**Hand-over after the customer visit**

The customer is a farm-machinery brand that sells through rural dealers and has its machines made under contract. Its growers spray paddies, orchards and slopes where a tractor bogs or tips. They need an electric crop-spraying drone that carries 40 litres. Volume: 30,000 a year.

**In the air**
- 50 kg at most with battery, without liquid.
- Full-power lift at least 1.7 times the laden weight.
- One failed motor must not drop it.
- Six minutes' flight with a full tank.
- It stops for trees and wires ahead and behind, gives the pilot a live view, and works at dusk.

**Spraying**
- 10 litres a minute, with drop size changed from the remote.
- The pilot sees how much liquid is left.
- Filling from a can: opening at least 85 mm clear, no higher than 0.9 m.

**On the ground**
- Open, within 3.5 × 3.1 m. For the pickup, within 1.3 × 0.9 × 1.0 m, packed by hand without tools.
- It must refuse to start if anything that folds is not locked.
- It takes a 2 g landing on two feet, and clears 70 mm of stubble between them.
- The spray outlets get knocked: 50 N sideways.
- Pesticide, fertiliser and dust all day, then a hose-down. Exposed plugs to IP67.

**It must take their battery pack**
52 V, 30 Ah, 12 kg, 296 × 152 × 320 mm. It drops in from above onto a blade connector. Each flank has a groove 70.6 mm wide and 8.5 mm deep, 215 mm up from the base.

**Money and maker**
Ex-works cost: 4,500 US dollars without battery. The maker casts and moulds outdoor power equipment. It does no composite lay-up, and its tube bender works on one former, in one plane.

# The design

**1. What 90 kg in the air asks for**

50 kg of aircraft and 40 kg of liquid weigh 883 N, or 221 N at each of four corners. I design each corner for 440 N at full power. That gives 1,760 N, twice the laden weight. On the ground, 2 g on two feet is about 900 N a foot.

**2. Eight rotors on four corners**

- Four single rotors are cheapest, but one dead motor leaves a corner without lift.
- Six singles survive that. In a regular ring inside 3.5 × 3.1 m they can be 1.13 m across, with 6.0 m² of disc. They also need six arms, hinges and latches, which the price and the pickup both resist.
- Four coaxial pairs of 1,372 mm rotors sweep 5.9 m² with four arms. The lower rotors work in the upper ones' wake, and I accept that loss.

Front and rear motors stand 1,409 mm apart, so the discs pass about 30 mm clear in plan, with their slight lean counted.

**3. Arms that must pass each other**

The hinge pins on each side are about 540 mm apart, and the rotors sit 740 to 770 mm out from them. With level arms on pins square to the frame, the folded tubes would lie at one height and meet. So I skew the pins and let the tubes leave their sockets at a slant. The front arms fold back through 119° and climb. The rear arms fold forward through 127° and drop beneath them. Rubber-lipped cradles hold both.

The tubes are carbon-epoxy, 50 × 46 mm, bought cut and drilled because the maker lays up none. At the socket's mouth, 440 N × 657 mm / 3,480 mm³ = 83 MPa. An aluminium tube of this size would add about 0.2 kg an arm. An outer glass ply keeps carbon off aluminium.

**4. A joint that must not fly half shut**

A tongue turns in a forked bracket on a 10 mm hardened pin, and its flange meets the fork as the open stop. At full power the moment is 440 N × 0.77 m = 339 N m. Over ears 39.5 mm apart that is 8.6 kN, or 50 MPa on each ear's 171 mm² net section.

A hand lever hooks a strike pin and draws the joint tight; eccentric bushes set the draw. A sprung catch holds the lever. A magnet in the shut lever works a reed switch on the arm, and no rotor starts until all four report.

**5. Direct drive, moulded blades**

A reducer would add gears in dust and spray, so each rotor has its own outrunner of 48 rpm/V. Torque follows thrust: 15 N m at full power becomes 7.5 N m in a laden hover, against 10 N m rated. Two 6805 bearings carry the shaft. Their 250 N preload exceeds one rotor's 220 N of thrust.

The 16 blades are glass-filled nylon, since 480,000 a year rules out hand work. Each has a first-shot core, so the thick root has no voids. At 2,500 rpm a blade of about 227 g pulls some 4.5 kN. That is 15 MPa averaged across the eye (21 × 14 mm) and, with the 10 mm pin in double shear, 45 MPa at its tapped end, where 50 mm² carries half the pull. The peak beside the bore is estimated at 51 MPa.

**6. Spray from beneath the rear rotors**

Fixed nozzles tie drop size to flow, so I use spinning discs, whose speed sets it. A bracket reaching round a rotor would be 700 mm long. Instead the lower rear shafts are hollow, and a fixed 18 mm tube passes through the 21 mm bore with hose and lead inside.

At 6 litres a minute a 78 mm disc at 12,000 rpm needs 0.1 kg/s × 1,257 rad/s × (0.039 m)² = 0.19 N m. The motor gives 0.22. Two pumps drive their impellers by magnets through a closed cup, so the pumps need no shaft seal.

**7. A tank that is weighed and lifted out**

A float misreads in a tilted tank. Three load cells do not, provided nothing else carries the tank. Pegs on the cells reach 11 mm into its grooves and locate it. Its waist sinks between the beams, which keeps the filler at 782 mm. With the battery out, two plugs and two push-in tubes free it.

**8. A ladder frame on two hoops**

Welding would pull the hinge seats out of place, so extruded beams and cross members are bolted, with locating sleeves in seats reamed to 0.07 mm position. One beam fits both sides, and so do one landing hoop and one front bracket. This serves the price.

Each hoop is 28 × 1.5 mm aluminium tube in a single plane, as the bender requires. On landing, 900 N × 86 mm / 785 mm³ = 99 MPa.

**9. Six hundred amperes**

Eight motors at 77 A, plus about 20 A of other loads, draw some 635 A at the peak. A 400 A connector that bears 700 A for 30 s feeds a heavy-copper board with an 80 A fuse for each motor. Peak power is therefore a 30 s rating. Controllers are potted in finned cases on the arms; the other boards are dipped.

Two radars, a stereo pair, a tilting camera and spotlights are bought in.

**How it is made**

- *Brackets, sockets, motor mounts, bases and bells, blade clamps, controller cases:* die-cast A380, with draft everywhere and only seats, bores and threads machined.
- *Beams and cross members:* extruded 6063, with threads in ribs and screw ports.
- *Covers:* PC-ABS. *Cradles, tube clamps, shells, blades:* glass-filled nylon. All are moulded; the covers part along their open edges.
- *Tank:* blow-moulded HDPE, with the pump manifold welded on.
- *Bought:* arm tubes, stators and magnets, bearings, pins, pumps' motors, sensors, plugs.

**How it goes together**

1. Push spacers into the beams; bolt up frame and hinge brackets.
2. Add cradles, battery guides, load cells and landing gear.
3. Build motors and controllers on the bench.
4. Bond the arms, thread the harness with slack for the fold, add motors with their blades, controllers and atomizers, and pin the arms to the frame.
5. Fit boards, covers and sensors.
6. Lower in the tank, then the battery.

In service, two screws and a clamp free a pair of blades; under the rear arms the atomizer stalk comes off first. An arm comes off with its hinge and latch pins, its plugs and, at the rear, its hose.

**Check against the brief**

- 40 litres: to be tested by filling.
- 50 kg: missed. The parts add up to an estimated 53.9 kg. The 3.9 kg has to be sought in the castings, which would lose 43 % of their 9.1 kg; if their strength won't allow it, the buyer must say whether the weight may stand.
- Lift 1.7 times: 1.9 at that heavier weight, on the full-power thrust designed for; to be tested. The brief gives no current limit for the pack, so the buyer must confirm that it can deliver 635 A.
- One motor out: to be tested. At the heavier weight the remaining rotor's 220 N is 10 N short of its share, which the two neighbouring corners must make up. Its motor then gives 15 N m against 10 rated, and how long it bears that heat, set against the time to land, has to be worked out first.
- Six minutes: at 90 kg, about 7.5 to a flat pack at an estimated 240 A. At the heavier weight it is about 253 A and 7.1 minutes, or 5.7 with a fifth of the charge held back; to be tested. At 50 kg the 5.7 becomes 7.5 × 0.8 = 6.0, with nothing to spare, so the 240 A must be measured in a laden hover.
- Obstacles, live view, dusk: equipped; to be tested.
- 10 litres a minute and drop size: pumps sized for 12; to be tested.
- Liquid left: to be tested, including how steadily the tank sits on its pegs.
- Filler: met, 94 mm clear inside the gasket, at about 785 mm.
- Open size: met, 3,150 × 2,800 mm.
- Folded size: missed as drawn. Length and height fit, at under 1.2 m and 0.95 m, but the blades of the front lower and rear upper rotors stay pointing outward, about 1.9 m across. Swung in, the rear upper ones would meet the front tubes, both about 520 mm up, and the rear arms can't fold lower, as their atomizers already reach the ground. The clamps of these four rotors must open by hand, and lock, so that their blades come off for packing. What has to be worked out is a fastening that a hand can undo and vibration can't, in place of each rotor's two M6 bolts. Folding needs no tools.
- Start lock: missed for the blades, which fold but have no lock and swing straight as they spin up. The four arms have it; to be tested. For the blades, the buyer must say whether a check at idle that stops shaking rotors will do instead.
- 2 g landing: at the heavier weight's 921 N the hoop bears 101 MPa, and 6061-T6 yields at about 240, so it holds without the tees' bolt holes; sockets and feet to be tested.
- Stubble: met, 85 mm under the hoops' middle run.
- 50 N at the outlets: the steel tube holds, with 50 N × 205 mm / 144 mm³ = 71 MPa at its groove, where 304 yields at about 205; the nylon stalk to be tested.
- Hose-down: the exposed plugs are rated IP67, but the battery connector is not. Once the battery is out, a rubber cap from the box goes on before washing. It grips the connector's two guide pins and seals on the flat face round pins and blades, which is at least 3.6 mm wide. The whole is to be tested, and the cap to IP67.
- Pesticide, fertiliser and dust: not shown. The PC-ABS covers and nylon atomizer heads must be soaked under load in the growers' liquids; whichever cracks needs another plastic. The rotor motors, which are open to the air, must be run in dust.
- Battery: met; guides enter its grooves with 0.5 to 0.7 mm a side.
- Cost: not costed; it must be, against the 4,500 dollars, before release. Four arms, shared parts and near-net castings serve it.

The crossbars are held by clamping alone and may creep when the aircraft is lifted by them. An M5 bolt through each tee and its leg must stop that. The front leg can spare the metal: at a 6.2 mm hole it would bear 900 N × 63 mm / 555 mm³ = 102 MPa on landing. The tee's shape round the bolt has still to be worked out.

Trade-offs I accept: the fan discs on the motors have no guard. The atomizer motors' shaft seals stand in the liquid, but their life there stays open until tried. The controllers' 77 A rests on their parts' ratings and is to be tested. The distributors are glued, so a worn atomizer motor means a new head. What I don't accept is that the atomizer lead enters its tube over a bare edge, which can chafe it through. Before release that edge must be rounded and given a bush, for which room has to be found beside the hose.

The model that follows has none of the tees' bolts, the connector's cap, the atomizer leads' bushes, the clamps that open by hand and the lighter castings yet. Next:

1. Bolt the tees, draw the connector's cap, find room for the atomizer leads' bushes, and work out the clamps that let the outward blades come off by hand. Release waits for all four.
2. Lighten the castings, cost the aircraft, and put the three questions, on weight, battery current and the idle check, to the buyer. Release waits, as dies may change.
3. Try the idle check. Release waits, as nothing else guards against a blade left folded.

design.py (build123d, millimetres) builds the pieces and their assembly, and ends with product, the parts list, where each made piece names the folder of its shop programs. Its other words: bodies: what moves as one, the first standing still; joins: how the copies of a body hold; joints: a tree, each at 0 in the pose drawn; stops: copies that meet at the end of a range; springs: their two ends; cables: drawn only; order: each copy with the way it comes from, and how far; show: about six seconds of the product at work; bends: pressed aside as the other moves; carries: the load of its use; yearly: how many are made in a year; spec: the ratings, loads, sizes and flows of such a product; drives: what moves each axis; tools: tool points with their payload; balances: it walks, flies, swims or balances; tolerances: datums, sizes and fits that matter, by piece. Part 1 of 5:

FILE: design.py
"""Coaxial eight-rotor crop sprayer, 40 litres. x to the aircraft's right, y forward, z up."""

from contextlib import contextmanager
from functools import cache, partial
from math import atan, cos, degrees, radians, sin, tan

from build123d import *


CUT, KEEP = Mode.SUBTRACT, Mode.INTERSECT
BOTH = (1, -1)
X, Y, Z = Vector(1, 0, 0), Vector(0, 1, 0), Vector(0, 0, 1)
ALONG_X, ALONG_Y = Plane.YZ, Plane.ZX
SIDE = Plane.XZ  # outlines in x and z; heights run toward -y
SHUT_OFF = 4  # lean of the faces on which the halves of a mould meet
CORNER_R, RIB_R = 1.2, 0.8  # inside corners of mouldings: between walls, and at the roots of thin ribs

# Ladder frame, nose down
FRAME_SLOPE, FRAME_Y, FRAME_Z = 10, 32, 553.5
FRAME = Pos(0, FRAME_Y, FRAME_Z) * Rot(-FRAME_SLOPE, 0, 0)
BEAM_X, BEAM_W, BEAM_H, BEAM_WALL, BEAM_ENDS = 176, 28, 60, 1.8, (-331, 316)
BEAM_IN, BEAM_OUT = BEAM_X - BEAM_W / 2, BEAM_X + BEAM_W / 2
CROSS_Y = {1: 295, -1: -310}  # keys: 1 front, -1 rear
CROSS_W, CROSS_TOP, CROSS_BOTTOM = 36, 28, -36
CROSS_SLOPE, CORNER_BOLTS = 13.5, [(12 * i, 18.5 * j) for j in BOTH for i in BOTH]
BOLT_PITCH, BOLT_EDGE, HEEL_BOLTS, SPACER_L, SPACER_TOP, DOWEL_D = 24, 9, [(-36, 19 * i) for i in BOTH], 24.3, 24.8, 8  # the arms' feet on the beam
DOWEL_SLIP, DOWEL_POSITION = 8.1, 0.07  # the sleeves are pressed into the beam, and slip into the feet
FEED_Y, FEED_Z, FEED_D, BRANCH_Y, BRANCH_Z, BRANCH_D = {1: 278, -1: -306}, {1: 0.67, -1: 0}, 22, -106, -1, 18  # harness holes
CRADLE_Y = {1: -160, -1: 110}
CRADLE_SCREWS, LIP_D, LIP_L, LIP_AT = (19, -19), 14, 16, (14, 31.5)  # rubber lips, from the folded tube's axis
GUIDE_Y, GUIDE_FOOT = -166, 424
CELL_Y, CELL_H, CELL_SCREWS, FRONT_CELL_Y = -90, 14, (-24, 24), 262
PEG_D, PEG_DEPTH, PEG_PLAY = 20, 11, 0.6  # each load cell's peg stands in a groove of the tank
STOP_Y, STOP_SCREWS = 112, (-20, 20)
VALVE_Y, VALVE_SCREWS = -110, (-22, 22)
RAIL_X, RAIL_W, RAIL_H, RAIL_ENDS = 75, 10, 12, {1: (-20, 112), -1: (-12, 90)}
RAIL_BOLTS, RAIL_POSTS, RAIL_BOARD, RAIL_PAN = (-4.5, 4.5), (-14, 104), {1: (24, 56, 88), -1: (32, 84)}, {1: (40, 72), -1: (58,)}

# Arms
ARM_X, ARM_Y, ARM_Z = 212, 289, {1: 0, -1: 3}
PIN_PITCH, PIN_LEAN = {1: FRAME_SLOPE - CROSS_SLOPE, -1: 3}, {1: 0, -1: 10}  # hinge pins off square to the frame: back, and inward
ARM_SWEEP, ARM_RISE, ARM_LENGTH, POD_ROLL = {1: 30.5, -1: 37.5}, {1: 7, -1: -17.7}, {1: 721, -1: 692}, {1: 10.5, -1: 8}
FOLD, STOW = {1: 119, -1: 127}, {1: (170, 90), -1: (90, 170)}
PIN_V, KINK, FORK_IN, FORK_OUT, TONGUE = -24, 48, 25.6, 33, 24.5
EAR_R, EAR_T, HINGE_SHOULDER, STRIKE_L = 15, 9.5, 2 * FORK_OUT + 0.5, 45  # the hinge's nut tightens on the pin's shoulder, clear of the fork
FOOT_T, FOOT_STOCK, LEAD_IN = 6, 0.8, 0.6
TUBE_D, TUBE_WALL, TUBE_START, TUBE_END, BOND = 50, 2, {1: 8, -1: 12}, -96, 0.2  # the steeper rear seat ends sooner, to leave the flange whole
SOCKET_D, SOCKET_L, SOCKET_BOLT = 57, 64, 38
LEVER_AT, STRIKE_AT, KEEPER_AT, CATCH_AT = (37, 37), (72, 37), (106, 39), (106, 50)
SPRING_U, SPRING_V, SPRING_D, SPRING_WIRE = 121, (43.5, 55), 6.5, 0.6
LEVER_OPEN, CATCH_OPEN = 45, 23
SENSOR_AT, SENSOR_D, MAGNET_V, MAGNET_W = (87, 38), 6, 49, 6  # a reed switch on the arm feels a magnet in the shut lever, whose pole faces one of its two blades
ECCENTRIC_D, ECCENTRIC_H, THROW = 8.5, 2.5, 0.6  # the lever's pivot is set until the joint draws tight
LEVER_SHOULDER = 2 * (FORK_OUT + ECCENTRIC_H) - 0.3  # the fork's spring clamps the eccentrics, and the pin's shoulder stops the nut before the lever is pinched
COLLAR_AT, COLLAR_L, LUG_T = 114, 42, 6.5

# Motor pods: x outward, z along the rotor axis, zero midway between the motors
POD_CANT = 4
ARM_IN_POD = Rot(0, POD_CANT, 0)
MOUNT_FACE, MOUNT_END, MOUNT_SIDE, MOUNT_BOLT, SPIGOT_D = 40, -176, 42, -140, 44
MOTOR_PCD = 54
MOTOR_SCREWS = [(MOTOR_PCD / 2 * cos(radians(a)), MOTOR_PCD / 2 * sin(radians(a))) for a in (45, 135, 225, 315)]
STATOR_D, STATOR_H, STATOR_BORE, STATOR_Z, SLOTS, POLES = 100, 33, 70, 60, 36, 42
RING_D, RING_BORE, RING_Z = 112, 107, (58, 97)
BEARING_Z, SHAFT_D, SHAFT_BORE, SHAFT_Z = (46, 86), 25, 21, (41, 122)  # 6805 bearings
CLIP_GROOVE, GROOVE_D = (43.2, 44.5), 23.9  # DIN 471; a wave spring above it preloads the bearings and takes up the stack's tolerance
BELL_WEB, BELL_TOP, BELL_HUB, BLADE_SEAT, PIVOT_BOSS = 99, 102, 120, 111, 21
FAN_D, FAN_TOP, FAN_SCREWS = 134, 109, [(0, 46), (0, -46)]
PIVOT_R, ROOT_T, EYE_D, WASHER_T, CLAMP_T, BUSH_D = 44, 14, 35, 1.5, 6.3, 14
CLAMP_Z = BLADE_SEAT + ROOT_T + 2 * WASHER_T
PIVOT_D, PIVOT_HEAD, PIVOT_Z = 10, 14, (BELL_WEB + 1, CLAMP_Z + CLAMP_T + 0.7)  # the pin stands proud of the clamp by a wave washer's room
ROTOR_D, BLADE_FOLD = 1372, {1: (-111, 122), -1: (-120, 112)}  # lagging and leading, upper and lower rotor
# Blade stations: span from the pivot, leading edge, chord, thickness, pitch, rise. The rise lets the spin cancel the lift's moment at the root
BLADE = [(8, 14.5, 29, 13.2, 0, 0), (40, 16.2, 36.3, 11.1, 11.7, 0.2), (110, 27.6, 74.6, 6, 18.6, 2), (220, 33.1, 92.9, 5.6, 15.1, 6.4),
         (360, 28.9, 75.8, 4.6, 11.3, 11.2), (500, 22.6, 57.7, 3.7, 8.9, 15.5), (600, 17.9, 44, 2.8, 7.7, 18.6), (ROTOR_D / 2 - PIVOT_R, 15, 37, 2.4, 7, 20)]
BLADE_CORE = [(8, 10, 20, 5.4, 0, 0), (40, 12, 23, 3.6, 11.7, 0.6), (75, 14, 24, 2, 17.5, 1.9), (110, 14, 22, 1.6, 19.5, 3.6)]  # a first shot, so that the thick root is solid and free of voids
# Blade heading from +x, upper and lower rotor, by (side, end)
BLADE_ANGLE = {(1, 1): (141, 169), (-1, 1): (66, 163), (1, -1): (144, 166), (-1, -1): (5, 92)}
SHELL_ROWS = [(57, -60, 60, 60), (51, -61, 63, 61), (22, -69, 98, 72)]  # z, inboard, outboard, half width
SHELL_WALL, SHELL_SEAT, SHELL_SCREWS = 2, 35, [(-31, 31), (-31, -31)]
ESC_X, ESC_L, ESC_H, ESC_DEPTH, ESC_FINS = -123, 104, 52, 15, 11
ESC_SCREWS, LAMP_LEAD, LAMP_PLUG = [(47 * i, 20 * j) for i in BOTH for j in BOTH], (-46.5, 11.5), (-27.5, 11.5)
ESC_BOARD, ESC_NOTCH, ESC_BOARD_Z, ESC_BOARD_SCREWS = (96, 45), (42, 15.3), 8, [(-37, 17.5), (-37, -17.5), (44, 0)]
ESC_CANS = [(x, 11.15 * (k - 1.5)) for x in (-10.2, -23.7) for k in range(4)] + [(-37.2, 7.6 * i) for i in BOTH]  # capacitors of the DC link
BRIDGE_X, BRIDGE_PITCH, SWITCH_X, GAP_PAD = 22.4, 14.6, 10.1, (13, 42, 1.5)  # three half bridges, a transistor on each side of its phase pin
# Pins of the controller's socket: U, V, W, plus and minus; and four signals
ESC_POWER_PINS = [(BRIDGE_X, k * BRIDGE_PITCH) for k in (-1, 0, 1)] + [(43.5, 9 * i) for i in BOTH]
ESC_SIGNAL_PINS = [(BRIDGE_X + 1.2 * i, BRIDGE_PITCH / 2 * j) for j in BOTH for i in BOTH]
POWER_HOLE, SIGNAL_HOLE, PLUG_W, PLUG_T, PLUG_L, PLUG_NOSE = 3.5, 1, 20, 12, 18, 8
ESC_MOUTH = (66, 10.3, -6.6)  # the feed's; the motor's is its mirror image
BOARD_T = 1.6

# Atomizers, in the pod's coordinates
SUPPORT_D, SUPPORT_BORE, SUPPORT_Z = 18, 13, (-164, -20)
SUPPORT_SEAT, SUPPORT_NECK, SUPPORT_SCREW = 17, 16, (14.6, -28)  # its two turned ends; seat and height of its cross screws
HEAD_X, HEAD_TOP, HEAD_D, FLARE_D, HEAD_H, HEAD_ROOF = -86, -290, 54, 84, 64, 3.6
STALK_TOP, STALK_KNEE, STALK_WALL, STALK_PORT = -142, -176, 2.2, (-34, 0, -303)
STALK_SCREWS, HEAD_LUGS = [(-12.5, -149), (12.5, -149), (12, -198)], [(HEAD_X + 14 * i, HEAD_TOP + 9) for i in BOTH]
DISC_D, DISC_VANES, DISC_Z = 78, 24, -70.5

# Landing gear
LEG_D, LEG_WALL, LEG_R, LEG_LEAN, TRACK = 28, 1.5, 56, 7.7, 464
LEG_SOCKET, LEG_BOLTS, LEG_PIN = (8, 52), (-30, -56), 34
HOOP = [(368, 128), (298, -18.9), (152, 112), (-190, 100), (-326, -12.6), (-392, 104)]  # corners: y, height in the hoop's plane
BAR_D, BAR_Z, TEE_ANGLE = 20, 258, 7.5
BAR_SEAT = BAR_D + 0.1  # the clamps grip over the powder coat
TEE_SCREWS = [(-23, 24), (-20, -24), (-54, 16)]
RADAR_D, RADOME_H, RADAR_BASE, RADAR_STUB = 120, 126, 22, (74, 24)
RADAR_SCREWS = [(48 * cos(radians(a)), 48 * sin(radians(a))) for a in (30, 150, 270)]
RADAR_PORT = Pos(0, 22, -RADAR_STUB[1]) * Rot(180, 0, 0)
RADAR_DROP, REAR_RADAR_X, HANGER_T, HANGER_L = 77, -84, 4, {True: 28, False: 14}  # ring and stay

# Nose and tail. Hulls are given by the centres of their rounded corners, right half
COVER_WALL, COVER_R = 2.2, 10
FASCIA_Y, NOSE_PAN_Y, TAIL_PAN_Y, TAIL_SEAM = 462, 351, -303, 638
NOSE_TOP = Plane((0, 310, 592), x_dir=X, z_dir=(0, 0.17, 1))
NOSE_SEAM = Plane(FRAME * Pos(0, 0, BEAM_H / 2 + 0.5))
RADAR_AT = (0, 384, 600)
LENS_AT = (67, 464, 580)
LAMP_AT, LAMP_YAW, LAMP_PITCH = (113, 507, 535), 16, 33
DOME_AT, DOME_D = (153, -290, 716), 42
TAIL_SCREWS = [(i * x, y) for i in BOTH for x, y in ((140, -346), (100, -352))]
SIGNAL_BOARD, POWER_BOARD, POST_CLEARANCE = (174, 74), (174, 64), 15
POWER_T, FEED_X, FEED_ROWS, SPRAY_SOCKET, SOCKET_H = 3.2, 56, (-24.5, -11.5, 11.5, 24.5), (9, 25), 12
FEED_POWER_PINS, FEED_SIGNAL_PINS = [(-5, 0), (5, 0)], [(0, 3.8), (0, -3.8)]  # plus and minus; bus
TERMINALS, TERMINAL_H, STRAP_T = [(8.1, 2), (25.5, -21)], 11, 4  # plus and minus, right half
TERMINAL_PINS = [(0, 0, 9)] + [(4 * i, 6.5 * j, 1.5) for i in BOTH for j in BOTH]  # place and hole of the spigot, and of four pins against turning
MODULES = {"Avionics module": (0, 56), "Radio module": (49, 34), "Spray module": (-49, 34)}  # x, width
MODULE_L, MODULE_SCREWS, MODULE_STACK = 60, (-24, 24), 3  # mated height of Hirose DF12 (3.0)
BEARER_W, BEARER_H = 16, 10  # a bar under the front deck rails carries the modules, so that they steady the board and don't hang on it
BEARER_Y, BEARER_Z = RAIL_BOARD[1][1] + (MODULE_L + BEARER_W) / 2, -RAIL_H - BEARER_H / 2
CAMERA_AT, TUNNEL_Z, CAMERA_SCREWS = (0, 443, 370), 453, [(22, 420), (-22, 420)]
ANTENNA_AT, ANTENNA_Z = (109, 385), 440
CONNECTOR_SCREWS = (-49, 49)

# Tank and pumps
TANK_WALL, TANK_R, TANK_BLEND, TANK_SEAM = 2.8, 18, 5, 47
NECK_X, NECK_D, NECK_TOP = -134, 104, 782
OUTLET_AT = (0, -62, 238)
PUMP_Y, PUMP_FACE = -40, 30  # from the outlet
PUMP_SCREWS = [(22 * i, 22 * j) for i in BOTH for j in BOTH]
VOLUTE_H, CUP_TOP, PUMP_MOTOR_L = 16, 48, 58
VOLUTE_RIBS, VOLUTE_RIB_R = (-22, -11, 0, 11, 22), 28.4
SPINDLE_Z, IMPELLER_Z, MAGNET_Z, PUMP_BUSH_D, END_PLAY = (5, 38), (9.7, 32.5), (20, 31), 7, 0.2
THRUST_Z = (IMPELLER_Z[0] - END_PLAY - 1, IMPELLER_Z[1] + END_PLAY)
SPOUT_D, SPOUT_Z, HOSE_D = 8, (35, 44), 8  # the spout plugs into the flow meter; spray tube 8 x 6
HOOD_TOP, HOOD_FOOT, HOOD_POSTS = 96, -12, [(0, -15), (0, -55)]
BATTERY, BATTERY_Z, GUIDE_W, GUIDE_D = (296, 152, 320), 436, 70, 22


# ---- Features ----

def rect(x0, x1, y0, y1):
    return [(x0, y0), (x1, y0), (x1, y1), (x0, y1)]


def centred(w, h):
    return rect(-w / 2, w / 2, -h / 2, h / 2)


def outline(points, r=0, grow=0, z=0):
    """A polygon with rounded corners, moved outward by grow. A third number in a point is its own radius."""
    corners = [Vector(p[0], p[1], z) for p in points]
    hand = 1 if sum(a.cross(b).Z for a, b in zip(corners, corners[1:] + corners[:1])) > 0 else -1
    runs = []
    for k, p in enumerate(corners):
        a, b = (p - corners[k - 1]).normalized(), (corners[(k + 1) % len(corners)] - p).normalized()
        p += (a + b).cross(Z) * (hand * grow / (1 + a.dot(b)))
        radius, half = points[k][2] if len(points[k]) > 2 else r, radians(a.get_angle(b)) / 2
        if radius:
            radius = max(radius + grow * (1 if a.cross(b).Z * hand > 0 else -1), 0.3)
            runs.append((p - a * radius * tan(half), p + (b - a).normalized() * radius * (1 / cos(half) - 1), p + b * radius * tan(half)))
        else:
            runs.append((p,))
    edges = []
    for k, run in enumerate(runs):
        edges += [Edge.make_line(runs[k - 1][-1], run[0])] + ([Edge.make_three_point_arc(*run)] if len(run) > 1 else [])
    return Wire(edges)


class Pad(BasePartObject):
    """An outline extruded from z0 to z1, narrowing by the draft; with back, also from z0 the other way."""

    def __init__(self, points, z0, z1, r=0, draft=1, back=None, grow=0, on=Plane.XY, mode=Mode.ADD):
        levels = (z0, z1) if back is None else (back, z0, z1)
        super().__init__(on * Solid.make_loft([outline(points, r, grow - abs(z - z0) * tan(radians(draft)), z) for z in levels], ruled=True), mode=mode)


class Turned(BasePartObject):
    """A profile of (radius, height) revolved about the plane's normal."""

    def __init__(self, profile, on=Plane.XY, mode=Mode.ADD):
        super().__init__(on * Solid.revolve(Plane.XZ * Face(outline(profile)), 360, Axis.Z), mode=mode)


class Boss(Turned):
    """A round pad or cored hole, d across at z0 and narrowing by the draft."""

    def __init__(self, d, z0, z1, draft=1, back=None, on=Plane.XY, mode=Mode.ADD):
        levels = (z0, z1) if back is None else (back, z0, z1)
        super().__init__([(0, levels[0]), *[(d / 2 - abs(z - z0) * tan(radians(draft)), z) for z in levels], (0, z1)], on, mode)


class Ring(Turned):
    def __init__(self, outside, inside, z0, z1, on=Plane.XY, mode=Mode.ADD):
        super().__init__(rect(inside / 2, outside / 2, z0, z1), on, mode)


class Seat(Turned):
    """A bored seat from its mouth to its floor, with a lead-in chamfer."""

    def __init__(self, d, mouth, floor, on=Plane.XY):
        r, out = d / 2, LEAD_IN if mouth > floor else -LEAD_IN
        super().__init__([(0, floor), (r, floor), (r, mouth - out), (r + 2 * LEAD_IN, mouth + out), (0, mouth + out)], on, CUT)


class Hull(BasePartObject):
    """The faceted body round balls of radius r at the points and, if twin, at their mirror images in x."""

    def __init__(self, points, r, twin=True, mode=Mode.ADD):
        with BuildPart(mode=Mode.PRIVATE) as core:
            ConvexPolyhedron(sorted({(i * x, y, z) for x, y, z in points for i in (BOTH if twin else (1,))}))
        super().__init__(core.part.solid().offset_3d(None, r, kind=Kind.ARC), mode=mode)


def creases(shape):
    """The edges at which faces meet at an angle."""
    normals = {}
    for face in shape.faces():
        for edge in face.edges():
            normals.setdefault(edge, []).append(face.normal_at(edge @ 0.5))
    return [edge for edge, found in normals.items() if found[0].get_angle(found[-1]) > 2]


def roots(builder):
    """The creases in which the last feature meets the rest."""
    new = builder.edges(Select.NEW)
    return [edge for edge in creases(builder.part) if edge in new]


def lying_in(plane, edges):
    return [edge for edge in edges if all(abs((edge @ t - plane.origin).dot(plane.z_dir)) < 0.001 for t in (0, 0.3, 0.6))]


def hole(at, along, d, depth, tap=0, ream=False):
    """A drilled hole; tap is the length of its thread of size d."""
    return dict(at=Vector(at), along=Vector(along), d=d, depth=depth, tap=tap, ream=ream)


TAP_DRILL = {3: 2.5, 4: 3.3, 5: 4.2, 6: 5, 8: 6.8}
PITCH = {3: 0.5, 4: 0.7, 5: 0.8, 6: 1, 8: 1.25}


def drill(holes):
    """Cuts the holes, each with its drill's point."""
    tools = []
    for h in holes:
        r = (TAP_DRILL[h["d"]] if h["tap"] else h["d"]) / 2
        step = [(h["d"] / 2, h["tap"]), (r, h["tap"])] if h["tap"] else []
        profile = [(0, -1), (h["d"] / 2, -1), *step, (r, h["depth"]), (0, h["depth"] + 0.6 * r)]
        tools.append(Plane(h["at"], z_dir=h["along"]) * Solid.revolve(Plane.XZ * Face(outline(profile)), 360, Axis.Z))
    add(tools, mode=CUT)


def spot(place, *point):
    return (place * Pos(*point)).position


def way(place, direction):
    return spot(place, direction) - place.position


def level(plane, y):
    """The height of a plane that slopes along y."""
    return plane.origin.Z - (y - plane.origin.Y) * plane.z_dir.Y / plane.z_dir.Z


def facing(at, normal):
    return Location(Plane(at, z_dir=normal))


# ---- Standard parts ----

HEADS = {"ISO4762": {3: (5.5, 3), 4: (7, 4), 5: (8.5, 5), 6: (10, 6)}, "ISO7380": {3: (5.7, 1.65), 4: (7.6, 2.2), 5: (9.5, 2.75), 8: (14, 4.4)}, "TAPPING": {2.9: (5.5, 2.4), 4.2: (8, 3.5)}}
NUTS = {4: (7, 3.2, 5), 5: (8, 4.7, 6.2), 6: (10, 5.2, 7), 8: (13, 6.8, 9.2)}
THIN_NUTS = {6: (10, 3.2), 8: (13, 4)}


def make_screw(standard, d, length):
    across, high = HEADS[standard][d]
    crown = {"ISO4762": (0.9, 0.9), "ISO7380": (0.3, 0.6), "TAPPING": (0.55, 0.65)}[standard]
    tip = (0.3, 0.8 * d) if standard == "TAPPING" else (0.38 * d, 0.12 * d)
    with BuildPart() as p:
        Turned([(0, -length), (tip[0], -length), (d / 2, tip[1] - length), (d / 2, 0), (across / 2, 0), (across / 2, crown[0] * high), (crown[1] * across / 2, high), (0, high)])
        with BuildSketch(Plane.XY.offset(high)):
            RegularPolygon(0.42 * d, 6)
        extrude(amount=-0.55 * high, mode=CUT)
    return p.part


def make_lock_nut(d):
    flats, high, overall = NUTS[d]
    with BuildPart() as p:
        with BuildSketch():
            RegularPolygon(flats / 2, 6, major_radius=False)
        extrude(amount=high)
        Boss(flats - 0.6, high, overall, 18)
        Ring(d, 0, 0, overall, mode=CUT)
    return p.part


def make_shoulder_bolt(d, shoulder, thread, length, hexagon=False):
    with BuildPart() as p:
        with BuildSketch():
            RegularPolygon(d / 2 + 3, 6, major_radius=False) if hexagon else Circle(d / 2 + 3)
        extrude(amount=3.5)
        with BuildSketch(Plane.XY.offset(3.5)):
            RegularPolygon(0.28 * d, 6)
        extrude(amount=-3, mode=CUT)
        Ring(d - 0.04, 0, -shoulder, 0)
        Ring(thread, 0, -shoulder - length, -shoulder)
    return p.part


def make_sleeve(outside, inside, length, flange=None):
    with BuildPart() as p:
        Ring(outside, inside, 0, length)
        if flange:
            Ring(flange, inside, -1, 0)
    return p.part


def make_grommet(d, wall):
    with BuildPart() as p:
        Ring(d + 3, d - 4, -1.2, wall + 1.2)
        Ring(d + 4, d, 0, wall, mode=CUT)
    return p.part


def make_thin_nut(d):
    flats, high = THIN_NUTS[d]
    with BuildPart() as p:
        with BuildSketch():
            RegularPolygon(flats / 2, 6, major_radius=False)
            Circle(d / 2, mode=CUT)
        extrude(amount=high)
    return p.part


def make_o_ring(bore, cord):
    with BuildPart() as p:
        Torus((bore + cord) / 2, cord / 2)
    return p.part


def make_circlip():
    with BuildPart() as p:
        Ring(GROOVE_D + 6, GROOVE_D, 0, 1.2)
        Pad(rect(5, 20, -1.5, 1.5), -1, 2, draft=0, mode=CUT)
    return p.part


# ---- Frame ----

SKEW = tan(radians(CROSS_SLOPE))
CROSS = {1: Pos(spot(FRAME * Pos(0, ARM_Y, 0) * Rot(PIN_PITCH[1], 0, 0), 0, CROSS_Y[1] - ARM_Y, 0)), -1: Pos(spot(FRAME, 0, CROSS_Y[-1], 0))}
CROSS_PORTS = [tuple(spot(Rot(-CROSS_SLOPE, 0, 0), 0, y, z))[1:] for y, z in CORNER_BOLTS]
BEAM_BOLTS = {end: [tuple(spot(FRAME.inverse() * CROSS[end], 0, y, z))[1:] for y, z in CROSS_PORTS] for end in BOTH}
FRONT_HEEL = [tuple(spot(FRAME.inverse() * CROSS[1] * Rot(-CROSS_SLOPE, 0, 0), 0, y, z))[1:] for y, z in HEEL_BOLTS]
INNER_BOLTS = [(y + k * BOLT_PITCH, z) for y, z in BEAM_BOLTS[-1][::2] for k in (1, 2)]  # into the rear brackets
DOWELS = {1: BEAM_BOLTS[1][::2] + FRONT_HEEL, -1: BEAM_BOLTS[-1][:2]}  # sleeves round these bolts clock each foot
MITRE, EDGE_BREAK = CROSS_SLOPE - FRAME_SLOPE, 0.4
BEAM_CUTS = [Plane((0, y, 0), x_dir=X, z_dir=(0, -i, i * tan(radians(MITRE)))) for y, i in zip(BEAM_ENDS, BOTH)]
ON_CROSS, UNDER_CROSS = Pos(0, SKEW * CROSS_TOP, CROSS_TOP), Pos(0, SKEW * CROSS_BOTTOM, CROSS_BOTTOM)
NOSE_RAIL = CROSS[1] * ON_CROSS
TAIL_RAIL = CROSS[-1] * ON_CROSS * Rot(0, 0, 180)
LEG_TOP = {end: (at := (CROSS[end] * UNDER_CROSS).position) + X * (TRACK / 2 - at.Z * tan(radians(LEG_LEAN))) for end in BOTH}
GUIDE_BOLTS = [level(Plane(FRAME), GUIDE_Y) + 19 * i for i in BOTH]
GUIDE_HOLES = [tuple(spot(FRAME.inverse(), 0, GUIDE_Y, z))[1:] for z in GUIDE_BOLTS]

BEAM_HOLES = [hole((BEAM_W / 2, y, z), -X, d, BEAM_W + 1) for d, y, z in (
    *[(6.6, y, z) for y, z in BEAM_BOLTS[1] + BEAM_BOLTS[-1] + INNER_BOLTS if (y, z) not in DOWELS[1] + DOWELS[-1]],
    *[(FEED_D, FEED_Y[end], FEED_Z[end]) for end in BOTH], (BRANCH_D, BRANCH_Y, BRANCH_Z),
    *[(6, y, z) for y in CRADLE_Y.values() for z in CRADLE_SCREWS],
    *[(6, y, z) for y, z in GUIDE_HOLES])]
BEAM_HOLES += [hole((i * BEAM_W / 2, y, z), -i * X, DOWEL_D, 5, ream=True) for i in BOTH for y, z in DOWELS[1] + DOWELS[-1]]
BEAM_HOLES += [hole((0, y + dy, up * BEAM_H / 2), -up * Z, 4, 10, tap=8) for up, y, screws in ((1, CELL_Y, CELL_SCREWS), (1, STOP_Y, STOP_SCREWS), (-1, VALVE_Y, VALVE_SCREWS)) for dy in screws]


def beam_section():
    """Three cells: the middle one carries the harness, the outer ones the bolts' spacers, and the ribs take threads."""
    w, h = BEAM_W / 2 - BEAM_WALL, BEAM_H / 2 - BEAM_WALL
    outer_cells = [outline([(x, i * z) for x, z in ((-w, 13.1), (w, 13.1), (w, h), (4, h), (4, 25), (-4, 25), (-4, h), (-w, h))], 0.5) for i in BOTH]
    return Face(outline(centred(BEAM_W, BEAM_H), 2), [outline(centred(2 * w, 23.6), 1), *outer_cells])


def make_side_beam():
    with BuildPart() as p:
        extrude(SIDE * beam_section(), 400, both=True)
        for cut in BEAM_CUTS:
            split(bisect_by=cut, keep=Keep.BOTTOM)
            with BuildPart(mode=CUT):  # breaks the sawn edge
                Pad(centred(2 * BEAM_W, 2 * BEAM_H), -2 * EDGE_BREAK, EDGE_BREAK, draft=0, on=cut)
                Pad(centred(BEAM_W, BEAM_H), -2 * EDGE_BREAK, EDGE_BREAK, 2, 45, grow=EDGE_BREAK, on=cut, mode=CUT)
        drill(BEAM_HOLES)
    return p.part


def make_beam_spacer():
    """A comb, pushed into a cell of the beam up to its end plate. A web on each side of every bolt bears the clamping; y = 0 at the first bolt"""
    half, mouth, webs = SPACER_L / 2, -BOLT_EDGE - 0.4, [k * BOLT_PITCH + 5.2 * i for k in range(4) for i in BOTH]
    with BuildPart() as p:
        for i in BOTH:
            Pad(rect(4.5 * i, (half - 0.3) * i, mouth - 2, max(webs) + 1.6), SPACER_TOP, SPACER_TOP + 3)
        with Locations(*[(0, y) for y in webs]):
            Pad(centred(SPACER_L, 3.2), SPACER_TOP, 13.4, draft=0.6)
        Pad(rect(-BEAM_W / 2 + 0.3, BEAM_W / 2 - 0.3, mouth - 2, mouth), SPACER_TOP, 13.4, draft=0.6)
    return p.part


def cross_section():
    """Leaning by CROSS_SLOPE at its sides, level above and below, with four screw ports."""
    corners = [(SKEW * z + y, z) for y, z in rect(-CROSS_W / 2, CROSS_W / 2, CROSS_BOTTOM, CROSS_TOP)]
    right = [(5, -29), (6, -34), (16, -34), (16, -26), (7, -26, 4), (7, -15, 4), (16, -15), (16, 10), (7, 10, 4), (7, 23)]
    left = [(-7, 23), (-7, 15, 4), (-16, 15), (-16, -10), (-7, -10, 4), (-7, -21, 4), (-16, -21), (-16, -34), (-6, -34), (-5, -29)]
    room = [(y + SKEW * z, z, *r) for y, z, *r in right + left]
    return Face(outline(corners, 1.5), [outline(room, 1), *[Wire.make_circle(TAP_DRILL[6] / 2, Plane((y, z, 0))) for y, z in CROSS_PORTS]])


def cross_holes(end):
    holes = [hole((i * BEAM_IN, y, z), -i * X, 6, 22, tap=19) for i in BOTH for y, z in CROSS_PORTS]
    holes += [hole(spot(UNDER_CROSS, i * (LEG_TOP[end].X + x), 0, 0), Z, 6, 12, tap=10) for i in BOTH for x in LEG_BOLTS]
    holes += [hole(spot(ON_CROSS, i * RAIL_X, y, 0), -Z, 4, 12, tap=10) for i in BOTH for y in RAIL_BOLTS]
    holes += [hole(spot(ON_CROSS, x, 0, 0), -Z, 4, 10, tap=8) for x in (CELL_SCREWS if end > 0 else CONNECTOR_SCREWS)]
    return holes


def make_cross_member(end):
    with BuildPart() as p:
        extrude(ALONG_X * cross_section(), BEAM_IN, both=True)
        drill(cross_holes(end))
    return p.part


def rail_holes(end):
    tapped = [(4, y) for y in RAIL_PAN[end] + (*RAIL_POSTS, BEARER_Y) * (end > 0)] + [(3, y) for y in RAIL_BOARD[end]]
    return [hole((0, y, RAIL_H), -Z, 4.5, RAIL_H + 1) for y in RAIL_BOLTS] + [hole((0, y, RAIL_H), -Z, d, RAIL_H + 4, tap=RAIL_H + 2) for d, y in tapped]


def make_deck_rail(end):
    with BuildPart() as p:
        Pad(rect(-RAIL_W / 2, RAIL_W / 2, *RAIL_ENDS[end]), 0, RAIL_H, draft=0)
        drill(rail_holes(end))
    return p.part


# ---- Arm hinge: x along the arm, y toward the latch, z along the pin ----

FOOT_BACK = BEAM_OUT - ARM_X
FOOT_ENDS = {0: -56} | {end: abs(CROSS_Y[end]) - ARM_Y + CROSS_W / 2 + 3 * (end > 0) for end in BOTH}  # inboard, and outboard at each end


def swept(end, points):
    """Points of the arm, in the bracket's coordinates."""
    return [(*tuple(spot(Rot(0, 0, ARM_SWEEP[end]), u, v, 0))[:2], *r) for u, v, *r in points]


def bracket_place(side, end):
    pin = FRAME * Pos(side * ARM_X, end * ARM_Y, ARM_Z[end]) * Rot(PIN_PITCH[end], -side * PIN_LEAN[end], 0)
    return pin * Location(Plane((0, 0, 0), x_dir=side * X, z_dir=side * end * Z))


def hinge_place(side, end):
    return bracket_place(side, end) * Rot(0, 0, ARM_SWEEP[end])


def on_beam(side, end, y, z):
    """A point of the beam's outer face in the bracket's coordinates, facing outward."""
    return Plane(bracket_place(side, end).inverse() * FRAME * facing((side * BEAM_OUT, y, z), side * X))


def fork_slot(side, end):
    """Leaves a land on each cheek, which is milled flat for the bush's flange."""
    (x, y), = swept(end, [(0, PIN_V)])
    with BuildPart() as p:
        Pad(centred(400, 2 * FORK_IN), FOOT_BACK, 200, draft=-0.6, on=ALONG_X)
        for up in BOTH:
            Pad(rect(y - 10, y + 10, up * (FORK_IN - FOOT_STOCK), up * FORK_OUT), FOOT_BACK, x + 10, draft=0.6, on=ALONG_X, mode=CUT)
        split(bisect_by=on_beam(side, end, 0, 0).offset(FOOT_T))
    return p.part


def cast_hinge_bracket(side, end):
    toe, tail, back = FOOT_ENDS[0], FOOT_ENDS[end], FOOT_BACK - (FOOT_STOCK if end > 0 else 8)
    plate = swept(end, [(KINK - 0.4, -38, 13), (KINK + 0.85, 26), (46, 28), (46, 46, 8), (28, 46, 8), (26, 27, 2)])
    with BuildPart() as p:
        Pad([(back, toe), (FOOT_BACK + FOOT_T, toe), *plate, (FOOT_BACK + FOOT_T + 2, tail), (back, tail)], 0, FORK_OUT, draft=0.8, back=-FORK_OUT)
        if end < 0:
            split(bisect_by=on_beam(side, end, 0, 0).offset(-FOOT_STOCK))
        add(fork_slot(side, end), mode=CUT)
        for up in BOTH:
            for pocket in ([(15, -34), (44, -34, 10), (44, 2), (15, -16)], [(13, -12), (44, 7), (44, 22), (30, 22)], [(-2, -10), (8, -10), (24, 22), (4, 22)]):
                Pad(swept(end, pocket), up * FORK_OUT, up * (FORK_OUT - 1.5), 2, 8, mode=CUT)
    return p.part


def bracket_holes(side, end):
    """Through the foot, and through the fork. The rear foot clears the heads of the lower corner bolts."""
    rows = [(at, DOWEL_SLIP, 0) for at in DOWELS[end]] + [(at, 6.6 if end > 0 else 11, 0) for at in BEAM_BOLTS[end] if at not in DOWELS[end]]
    rows += [((FEED_Y[end], FEED_Z[end]), FEED_D, 0)] + [(at, 6, FOOT_T + 2) for at in INNER_BOLTS if end < 0]
    foot = [hole((face := on_beam(side, end, *at)).origin, face.z_dir, d, max(tap, FOOT_T + (d == DOWEL_SLIP)) + 0.5, tap, d == DOWEL_SLIP) for at, d, tap in rows]
    return foot, [hole((x, y, FORK_OUT), -Z, d, 2 * FORK_OUT + 2, ream=True) for (x, y), d in zip(swept(end, [(0, PIN_V), (LEVER_AT[0], LEVER_AT[1] - THROW)]), (10, ECCENTRIC_D))]


def make_hinge_bracket(side, end):
    with BuildPart() as p:
        add(cast_hinge_bracket(side, end))
        split(bisect_by=on_beam(side, end, 0, 0))
        with Locations(*swept(end, [(0, PIN_V)])):
            Pad(centred(2 * EAR_R, 2 * EAR_R), -FORK_IN, FORK_IN, draft=0, mode=CUT)
        drill(sum(bracket_holes(side, end), []))
    return p.part


def tube_in_hinge(side, end):
    return Pos(KINK, 0, 0) * Rot(0, -ARM_RISE[end] * side * end, 0)


def socket_core(side, end):
    floor = TUBE_START[end]
    with BuildPart() as p:
        with Locations(tube_in_hinge(side, end)):
            Turned([(0, -7), (16, -7), (21.6, 0), (22, floor), (24.2, floor), (24.2 + 2, floor + 190), (0, floor + 190)], on=ALONG_X)
    return p.part


def flange_span():
    """Toward the hinge pin the flange's sides lean as the die's shut-off does."""
    with BuildPart() as p:
        Pad([(v, i * w) for i in BOTH for v, w in ((-40, FORK_OUT - 40 * tan(radians(SHUT_OFF))), (40, FORK_OUT + 40 * tan(radians(SHUT_OFF))))[::i]], -200, 200, draft=0, on=ALONG_X)
    return p.part


def cast_root_socket(side, end):
    with BuildPart() as p:
        # Tongue: two ears on a web with crossed ribs
        for up in BOTH:
            Pad(rect(-20, KINK + 2, up * 17.5, up * TONGUE), -PIN_V, 40, draft=0.6, back=-30, on=SIDE)
            Pad([(-20, up * (TONGUE - EAR_T)), (12.5, up * (TONGUE - EAR_T)), (22, up * 20), (-20, up * 20)], -PIN_V, 40, draft=0.6, back=-30, on=SIDE)
        Pad([(-EAR_R, PIN_V - EAR_R, EAR_R - 0.5), (4, PIN_V - EAR_R), (14, -37), (KINK + 2, -37), (KINK + 2, 22), (26, 22), (-EAR_R, -17.5, EAR_R - 0.5)], -30, 30, draft=0, mode=KEEP)
        Pad(rect(12, KINK + 2, -20, 20), -PIN_V, 36, back=20.5, on=SIDE)
        for pocket in ([(16, 21), (48, 21), (32, 2)], [(16, -21), (48, -21), (32, -2)], [(15, 18), (15, -18), (30, 0)], [(49, 18), (49, -18), (34, 0)]):
            Pad(pocket, 37.5, -PIN_V, 1.5, 2.5, on=SIDE, mode=CUT)
        # Flange: its back meets the ends of the fork
        with BuildPart():
            Pad(rect(40, KINK + 5, -FORK_OUT, FORK_OUT), 0, 37, back=-29, on=SIDE)
            Pad([(KINK + 0.2, -40), (KINK, PIN_V), (KINK + 0.6, 32), (60, 32), (60, -40)], -40, 40, draft=0, mode=KEEP)
            add(flange_span(), mode=KEEP)
        with BuildPart():
            with Locations(tube_in_hinge(side, end)):
                Turned([(0, -10), (SOCKET_D / 2, -10), (SOCKET_D / 2, SOCKET_L + 0.4), (0, SOCKET_L + 3.8)], on=ALONG_X)
            split(bisect_by=ALONG_X.offset(KINK + 3))
        # Lugs for the strike pin and the keeper
        with BuildPart():
            for up in BOTH:
                Pad(rect(KINK + 3, 112, up * 5.4, up * 11.6), 0, -43, draft=0.8, on=SIDE)
            Pad([(KINK, 0), (111, 0), (110.3, 44), (KINK, 44)], -20, 20, draft=0, mode=KEEP)
            split(bisect_by=Plane(tube_in_hinge(side, end) * facing((SOCKET_L, 0, 0), (-1, -0.012, 0))))
        add(socket_core(side, end), mode=CUT)
    return p.part


def socket_holes(side, end):
    pins = [hole((0, PIN_V, TONGUE), -Z, 12, 2 * TONGUE + 2, ream=True), hole((*STRIKE_AT, 11.5), -Z, 6, 25, ream=True), hole((*KEEPER_AT, 11.5), -Z, 4, 25, ream=True), hole((*SENSOR_AT, 11.5), -Z, SENSOR_D, 25)]
    return pins + [hole(spot(tube_in_hinge(side, end), SOCKET_BOLT, 0, SOCKET_D / 2), way(tube_in_hinge(side, end), -Z), 5.2, SOCKET_D + 1)]


def make_root_socket(side, end):
    with BuildPart() as p:
        add(cast_root_socket(side, end))
        with Locations(tube_in_hinge(side, end)):
            Ring(70, 0, SOCKET_L, SOCKET_L + 5, on=ALONG_X, mode=CUT)
            Seat(TUBE_D + BOND, SOCKET_L, TUBE_START[end], on=ALONG_X)
        drill(socket_holes(side, end))
    return p.part


LEVER_FACE = [(28, -25.4), (50, -25.4), (98, -16), (134, -16), (134, 16), (98, 16), (50, 25.4), (28, 25.4)]
LEVER_BACK = [(20, 20), (20, 38), (60, 62, 12), (88, 62, 20), (104, 58, 20), (140, 58), (140, 20)]
LEVER_HOLES = [hole((*LEVER_AT, 26), -Z, 6.05, 54, ream=True), hole((*CATCH_AT, 16), -Z, 4, 34, ream=True), hole((*KEEPER_AT, 16), -Z, 5, 34)]


def lever_span():
    """Both open ends lean, as the die shuts off in their planes."""
    start, end, lean = LEVER_FACE[0][0], LEVER_FACE[3][0], 40 * tan(radians(SHUT_OFF))
    with BuildPart() as p:
        Pad([(start, 29), (end, 29), (end - lean, 69), (start + lean, 69)], -30, 30, draft=0)
    return p.part


def lever_channel():
    with BuildPart() as p:
        Pad([(u + 8 * (u > 130) - 8 * (u < 30), w) for u, w in LEVER_FACE], -30, -64, grow=-3.5, on=SIDE)
        Pad(LEVER_BACK, -30, 30, draft=0, grow=-3, mode=KEEP)
    return p.part


def lever_hook():
    """Its ramp draws the strike pin home."""
    u, v = STRIKE_AT
    with BuildPart() as p:
        Pad([(u - 5.5, 29), (u + 4, 29), (u + 3.05, v - 3), (u + 2.95, v + 3, 2.5), (u - 3.6, v + 3, 2.5)], -60, 60, draft=0)
    return p.part


def cast_latch_lever():
    with BuildPart() as p:
        Pad(LEVER_FACE, -30, -64, on=SIDE)
        Pad(LEVER_BACK, -30, 30, draft=0, mode=KEEP)
        add(lever_span(), mode=KEEP)
        add([lever_channel(), lever_hook()], mode=CUT)
        with Locations((SPRING_U, SPRING_V[1] + 0.5, 0)):
            Boss(4.8, 0, -3, 5, on=ALONG_Y)
        with Locations((SENSOR_AT[0], MAGNET_V, MAGNET_W)):
            Boss(9, 0, 11, -1, on=ALONG_Y)
            Boss(6.05, 3, 0, -1, on=ALONG_Y, mode=CUT)
            Boss(4, 3, 10, on=ALONG_Y, mode=CUT)
    return p.part


def make_latch_lever():
    with BuildPart() as p:
        add(cast_latch_lever())
        drill(LEVER_HOLES)
    return p.part


def make_eccentric():
    with BuildPart() as p:
        with BuildSketch(), Locations((0, -THROW)):
            RegularPolygon(5, 6, major_radius=False)
        extrude(amount=ECCENTRIC_H)
        with Locations((0, -THROW)):
            Ring(ECCENTRIC_D - 0.04, 0, -6, 0)
        Ring(6, 0, -6, ECCENTRIC_H, mode=CUT)
    return p.part


def make_latch_catch():
    (u, v), seat = KEEPER_AT, SPRING_V[0]
    hook = [(u + 2, 48), (u + 2, v - 2.25), (u - 1.7, v - 2.25), (u - 1.7, v - 3.2), (u + 1, v - 5.7), (u + 5.5, v - 5.7, 1.5), (u + 5.5, seat - 4.5, 1)]
    tab = [(140, seat - 4.5, 8), (153, 50, 1), (151, 52.5, 1), (139, seat, 5), (SPRING_U + 4.5, seat), (SPRING_U - 4.5, seat), (u + 5.5, seat, 1), (u + 3.8, 50)]
    heel = [(u, 53.5), (u - 7, 56.1), (u - 10, 56.85), (u - 11, 54, 1), (u - 2, 48)]  # rests on the lever's roof, so that the spring stays pressed with the latch open
    with BuildPart() as p:
        Pad(hook + tab + heel, 0, 5, draft=0.6, back=-5)
        with Locations((SPRING_U, seat)):
            Turned([(0, -1), (2.4, -1), (2.2, 1.4), (0, 1.8)], on=ALONG_Y)
        with Locations(CATCH_AT):
            Boss(8.4, 0, 11.8, 0.6, -11.8)
            Boss(4.2, 0, 11.8, -0.5, -11.8, mode=CUT)
    return p.part


def make_arm_tube(side, end):
    length = ARM_LENGTH[end] + TUBE_END
    with BuildPart() as p:
        Ring(TUBE_D, TUBE_D - 2 * TUBE_WALL, TUBE_START[end], length, on=ALONG_X)
        for at in (Pos(SOCKET_BOLT, 0, 0), Pos(ARM_LENGTH[end] + MOUNT_BOLT, 0, 0) * Rot(side * POD_ROLL[end], 0, 0)):
            with Locations(at):
                Ring(5.2, 0, -TUBE_D, TUBE_D, mode=CUT)
    return p.part


def clamp_ring(bore, z0, z1, back=None, stock=0):
    """A slit ring with two lugs toward +y."""
    Boss(bore + 6, z0, z1, 1, back)
    Pad(rect(-LUG_T, LUG_T, bore / 2, bore / 2 + 12), z0, z1 if back is None else 7, 2, 0.6, back and -7)
    Boss(bore - stock, z0, z1, -0.5 - stock / 2, back, mode=CUT)
    Pad(rect(-0.6, 0.6, 0, bore), z0, z1, draft=-0.6, back=back, mode=CUT)
    Pad(rect(-0.6, 0.6, bore / 2, bore / 2 + 14), z0, z1, draft=-0.6, back=back, mode=CUT)


def clamp_holes(bore, z):
    return [hole((LUG_T, bore / 2 + 7.5, z), -X, 3.2, LUG_T - 0.4), hole((-0.5, bore / 2 + 7.5, z), -X, 2.3, 7)]


def moulded_tube_collar():
    with BuildPart() as p:
        clamp_ring(TUBE_D, 0, COLLAR_L / 2, -COLLAR_L / 2)
    return p.part


def make_tube_collar():
    with BuildPart() as p:
        add(moulded_tube_collar())
        drill(clamp_holes(TUBE_D, 0))
    return p.part


def folded_tube(end, short=0):
    """Where the folded tube passes its cradle: outward from the beam, and above its middle."""
    tube = FRAME.inverse() * hinge_place(1, end) * Pos(0, PIN_V, 0) * Rot(0, 0, short - FOLD[end]) * Pos(0, -PIN_V, 0) * tube_in_hinge(1, end)
    at = spot(tube, (CRADLE_Y[end] - tube.position.Y) / way(tube, X).Y, 0, 0)
    return at.X - BEAM_OUT, at.Z, abs(way(tube, X).X / way(tube, X).Y)


def in_mouth(end, out, up):
    """A point of the cradle's mouth, which lies along the tube's way in."""
    (x, z, _), (x1, z1, _) = folded_tube(end), folded_tube(end, 3)
    return x + out, z + up + out * (z1 - z) / (x1 - x)


def cradle_lips(end):
    return [(x, 0, z) for x, z in (in_mouth(end, LIP_AT[0], i * LIP_AT[1]) for i in BOTH)]


def moulded_cradle(end):
    x, z, slant = folded_tube(end)
    back, tip = x - TUBE_D / 2 * (1 + slant ** 2) ** 0.5 - 11 * slant, partial(in_mouth, end, LIP_AT[0] + 10)
    jaws = [(*tip(42), 8), (*tip(29), 2), (x + 1, z + 29, 10), (back, z + 29, 24), (back, z - 29, 24), (x + 1, z - 29, 10), (*tip(-29), 2), (*tip(-42 + end), 8)]
    if end > 0:
        shape = [(0, -27), (0, 29), (back - 12, z + 42, 26), *jaws, (back + 2, z - 42, 10), (14, -27, 3.5)]
    else:
        shape = [(0, -32), (0, 27), (14, 27, 3.5), (14, -26, 4), (back + 2, z + 42, 6), *jaws, (back - 14, z - 42, 26)]
    with BuildPart() as p:
        Pad(shape, 0, 11, back=-11, on=SIDE)
        for i in BOTH:
            with BuildPart(mode=CUT) as pockets:
                Pad(shape, 1.5 * i, 12 * i, draft=-1, grow=-3, on=SIDE)
                with Locations(*[Pos(back + 25, 0, z) * Rot(0, turn, 0) for turn in (115, 150, 185, 220)]):
                    Pad(rect(0, 200, -1.1, 1.1), 1.5 * i, 12 * i, draft=0.6, on=SIDE, mode=CUT)
                with Locations(*cradle_lips(end)):
                    Boss(LIP_D + 5, 1.5 * i, 12 * i, on=SIDE, mode=CUT)
                fillet([edge for edge in creases(pockets.part) if abs(edge.center().Y) < 11], CORNER_R)
        with Locations(*cradle_lips(end)):
            Boss(LIP_D + 0.05, 0, 11, -0.6, -11, on=SIDE, mode=CUT)
    return p.part


def make_cradle(end):
    with BuildPart() as p:
        add(moulded_cradle(end))
        add(cradle_pins(), mode=CUT)
    return p.part


def cradle_pins():
    """The screws' holes, with room for their heads."""
    with BuildPart() as p:
        with Locations(*[(0, 0, z) for z in CRADLE_SCREWS]):
            Ring(4.5, 0, -1, 3, on=ALONG_X)
            Pad(centred(8.8, 8.8), 3, 160, draft=-0.6, on=ALONG_X)
    return p.part


def make_tank_stop():
    """Stands just clear of the tank's shoulder, so that it spoils no weighing, and catches the tank if that tips on its three pegs."""
    corners = [(10, -40, -5), (10, 40, -5), (4, -30, 23.5), (4, 26, 35.5)]
    with BuildPart() as p:
        for wall, mode in ((0, Mode.ADD), (2, CUT)):
            Hull(corners, 4 - wall, mode=mode)
        split(bisect_by=Plane.XY)
        with BuildPart():
            with Locations(*[(0, y) for y in STOP_SCREWS]):
                Boss(12, 0, 40, -0.6)
            Hull(corners, 3, mode=KEEP)
        with Locations(*[(0, y) for y in STOP_SCREWS]):
            Boss(8.2, 3, 40, -0.6, mode=CUT)
            Ring(4.5, 0, 0, 4, mode=CUT)
    return p.part

def make_battery_guide():
    """x outward from the beam's inner face; ribbed on the outside."""
    half, top, floor = GUIDE_W / 2, GUIDE_BOLTS[0] + 12, 2.5 - GUIDE_D
    ribs = [GUIDE_FOOT + k * (top - GUIDE_FOOT - 2.5) / 6 for k in range(7)]
    with BuildPart() as p:
        Pad(rect(-half, half, GUIDE_FOOT, top), 0, -GUIDE_D, 4, on=ALONG_X)
        Pad(rect(-17, 17, GUIDE_FOOT + 1.8, BATTERY_Z), -GUIDE_D, -GUIDE_D - 20, 2, 0.6, on=ALONG_X)
        fillet(lying_in(ALONG_X.offset(-GUIDE_D), p.edges(Select.LAST)), CORNER_R)
        for z0, z1 in zip(ribs, ribs[1:]):
            Pad(rect(2.5 - half, half - 2.5, z0 + 2.5, z1), 0, floor, 2, 0.6, on=ALONG_X, mode=CUT)
        fillet(lying_in(ALONG_X.offset(floor), p.edges()), CORNER_R)
        Pad(rect(-14, 14, GUIDE_FOOT + 4.3, BATTERY_Z - 2.5), floor + 0.5, -GUIDE_D - 17, 1.6, 0.6, on=ALONG_X, mode=CUT)
        fillet(lying_in(ALONG_X.offset(-GUIDE_D - 17), p.edges()), CORNER_R)
        with Locations(*[(0, 0, z) for z in GUIDE_BOLTS]):
            Turned([(0, 0), (7, 0), (7.3, floor, RIB_R), (9, floor - 0.3), (0, floor - 0.3)], on=ALONG_X)
            Boss(9.5, -4, -GUIDE_D, -1, on=ALONG_X, mode=CUT)
            Ring(4.5, 0, -5, 0, on=ALONG_X, mode=CUT)
    return p.part


def peg_place(end, side=0):
    """The top of a load cell's peg, under the roof of its groove, which runs out along y. The rear grooves stop the tank going back, the front one going forward."""
    foot = Vector(0, FRONT_CELL_Y, level(TANK_STEP.offset(-TANK_R), FRONT_CELL_Y)) if end > 0 else spot(FRAME, side * BEAM_X, CELL_Y, BEAM_H / 2 + CELL_H)
    return Pos(foot + Z * PEG_DEPTH) * Rot(0, 0, 90 - 90 * end) * Rot(1, 0, 0)


def peg(place, length):
    with Locations(place):
        Turned([(0, -length), (PEG_D / 2, -length), (PEG_D / 2, -3.5), (PEG_D / 2 - 3.5, 0), (0, 0)])


def make_side_load_cell():
    with BuildPart() as p:
        Pad(centred(22, 60), 0, 9, 3, 0)
        Pad(centred(30, 34), 0, 1.5, draft=0, mode=CUT)
        peg((FRAME * Pos(0, CELL_Y, BEAM_H / 2)).inverse() * peg_place(-1), PEG_DEPTH + 8)
        drill([hole((0, y, 9), -Z, 4.5, 10) for y in CELL_SCREWS])
    return p.part


def make_front_load_cell():
    reach = FRONT_CELL_Y - NOSE_RAIL.position.Y
    with BuildPart() as p:
        Pad([(-32, 10), (32, 10), (32, -10), (12, -16), (12, reach - 12), (-12, reach - 12), (-12, -16), (-32, -10)], 0, 7, 3, 0)
        peg(NOSE_RAIL.inverse() * peg_place(1), PEG_DEPTH + 6)
        drill([hole((x, 0, 7), -Z, 4.5, 8) for x in CELL_SCREWS])
    return p.part


# ---- Landing gear ----

LEG_IN_SOCKET = Rot(0, -LEG_LEAN, 0)
LEG_SOCKET_HOLES = [hole((x, 0, 0), -Z, 6.6, 6.5) for x in LEG_BOLTS] + [hole(spot(LEG_IN_SOCKET, 0, 18, -LEG_PIN), -Y, 5.2, 37)]


def hoop_place(side):
    lean = radians(LEG_LEAN)
    return Location(Plane((side * TRACK / 2, 0, 0), x_dir=Y, z_dir=(cos(lean), 0, side * sin(lean))))


def hoop_corners():
    front, rear = (spot(hoop_place(1).inverse(), LEG_TOP[end]) for end in BOTH)
    return [Vector(y, z) for y, z in ((front.X, front.Y - LEG_SOCKET[0]), (front.X, front.Y - 64), *HOOP, (rear.X, rear.Y - 64), (rear.X, rear.Y - LEG_SOCKET[0]))]


def make_landing_hoop():
    corners = hoop_corners()
    with BuildPart() as p:
        with BuildLine() as path:
            FilletPolyline(corners, radius=LEG_R)
        with BuildSketch(Plane(corners[0], z_dir=Y)):
            Circle(LEG_D / 2)
            Circle(LEG_D / 2 - LEG_WALL, mode=CUT)
        sweep(path=path.wire())
        with Locations(*[corners[k] - Y * (LEG_PIN - LEG_SOCKET[0]) for k in (0, -1)]):
            Ring(5.2, 0, -LEG_D, LEG_D, on=ALONG_X, mode=CUT)
    return p.part


def foot_place(side, end):
    """At the centre of the bend that stands on the ground, x toward the middle of the foot."""
    before, corner, after = hoop_corners()[2:5] if end > 0 else hoop_corners()[5:8]
    a, b = (before - corner).normalized(), (after - corner).normalized()
    inward = (a + b).normalized()
    return hoop_place(side) * Pos(corner + inward * LEG_R / sin(radians(a.get_angle(b)) / 2)) * Rot(0, 0, -90 - 12 * end)


FOOT_ARC, FOOT_SCREW = 48, (LEG_R - 21, 6)


def foot_seat():
    with BuildPart() as p:
        Torus(LEG_R, LEG_D / 2)
    return p.part


def make_foot_half():
    x, y = FOOT_SCREW
    with BuildPart() as p:
        with Locations(Rot(0, 0, -FOOT_ARC / 2)):
            Torus(LEG_R, LEG_D / 2 + 3, major_angle=FOOT_ARC, align=None)
        Pad(rect(x - 5, x + 7, -11, 11), 0, LUG_T, 3)
        Pad(rect(x - 2.5, x + 4, -2, 2), 0, LUG_T - 3, 1, mode=CUT)  # cores the lug out
        add(foot_seat(), mode=CUT)
        Pad([(20, -8), (80, -33), (80, 33), (20, 8)], 0.2, 20, mode=KEEP)
        for at, d in (((x, y), 3.2), ((x, -y), 2.3)):
            with Locations(at):
                Ring(d, 0, 0, 7, mode=CUT)
    return p.part


def cast_leg_socket():
    with BuildPart() as p:
        Pad([(-65, -12, 5), (-65, 12, 5), (-20, 18, 20), (19, 18, 12), (19, -18, 12), (-20, -18, 20)], 0.5, -6, draft=9)
        with Locations(LEG_IN_SOCKET):
            Boss(35.4, -3, -LEG_SOCKET[1], 0.6)
        with BuildPart():
            with Locations(LEG_IN_SOCKET), GridLocations(0, 18, 1, 2):
                Pad(rect(-70, -10, -1.8, 1.8), 6, -44)
            Pad([(-60, -3), (0, -3), (0, -46), (-60, -6)], -20, 20, draft=0, on=SIDE, mode=KEEP)
        with Locations(LEG_IN_SOCKET):
            Boss(26.4, -LEG_SOCKET[0], -60, -0.7, mode=CUT)
    return p.part


def make_leg_socket():
    with BuildPart() as p:
        add(cast_leg_socket())
        split(bisect_by=Plane.XY, keep=Keep.BOTTOM)
        with Locations(LEG_IN_SOCKET):
            Seat(LEG_D + 0.1, -LEG_SOCKET[1], -LEG_SOCKET[0])
        drill(LEG_SOCKET_HOLES)
    return p.part


def tee_place(side, end):
    """Where the crossbar's axis meets the leg's: x outward, z up in their plane."""
    top, knee = (spot(hoop_place(side), hoop_corners()[k]) for k in ((1, 2) if end > 0 else (-2, -3)))
    up = top - knee
    return Location(Plane(knee + up * ((BAR_Z - knee.Z) / up.Z), x_dir=side * X, z_dir=(0, up.Y, up.Z)))


LEG_IN_TEE = Plane(Rot(0, -TEE_ANGLE, 0))


def tee_seats():
    with BuildPart() as p:
        Ring(LEG_D + 0.1, 0, -100, 100, on=LEG_IN_TEE)
        Ring(BAR_SEAT, 0, -100, 0, on=ALONG_X)
    return p.part


def make_tee_half(face):
    """face 1 has the screws' heads, -1 their threads."""
    with BuildPart() as p:
        Turned([(0, -37), (17, -36), (17, 36), (0, 37)], on=LEG_IN_TEE)
        Turned([(0, 0), (13, 0), (13, -64), (0, -65)], on=ALONG_X)
        Pad([(-8, 32), (-27, 30, 4), (-38, 20), (-60, 21, 4), (-60, 0), (-42, -11), (-24, -30, 4), (-4, -30)], 0, 5, back=-5, on=SIDE)
        fillet(lying_in(ALONG_Y.offset(5 * face), roots(p)), CORNER_R)
        with Locations(*[(x, 0, z) for x, z in TEE_SCREWS]):
            Boss(7, 0, 8, on=SIDE)
        add(tee_seats(), mode=CUT)
        with Locations(*[(x, 0, z) for x, z in TEE_SCREWS]):
            Ring(3.2 if face > 0 else 2.3, 0, -9, 9, on=SIDE, mode=CUT)
        split(bisect_by=Plane((0, 0.2 * face, 0), z_dir=face * Y))
    return p.part


BAR_HALF = round(tee_place(1, 1).position.X - 16)


def make_crossbar():
    with BuildPart() as p:
        Ring(BAR_D, BAR_D - 2 * LEG_WALL, -BAR_HALF, BAR_HALF, on=ALONG_X)
    return p.part


def moulded_hanger(ring):
    """z along the crossbar. The ring carries the radar's base, the stay the pip of its dome."""
    with BuildPart() as p:
        with Locations((0, -RADAR_DROP)):
            Boss(RADAR_D + 4 if ring else 28, 0, HANGER_T)
        Pad([(-12, -4), (12, -4), (30 if ring else 10, 6 - RADAR_DROP), (-30 if ring else -10, 6 - RADAR_DROP)], 0, HANGER_T)
        Pad(rect(-1.5, 1.5, -11, (42 if ring else 11) - RADAR_DROP), 0, 11)
        clamp_ring(BAR_D, 0, HANGER_L[ring], stock=1.4 if ring else 0.6)
        with Locations((0, -RADAR_DROP)):
            Boss(RADAR_STUB[0] + 1 if ring else 14.1, 0, HANGER_T, -1, mode=CUT)
            for at in RADAR_SCREWS if ring else []:
                with Locations(at):
                    Ring(4.5, 0, 0, HANGER_T, mode=CUT)
    return p.part


def hanger_holes(ring):
    length = HANGER_L[ring]
    return [h for z in range(7, length, 14) for h in clamp_holes(BAR_D, z)] + [hole((0, 0, length), -Z, BAR_SEAT, length + 1, ream=True)]


def make_hanger(ring):
    with BuildPart() as p:
        add(moulded_hanger(ring))
        drill(hanger_holes(ring))
    return p.part
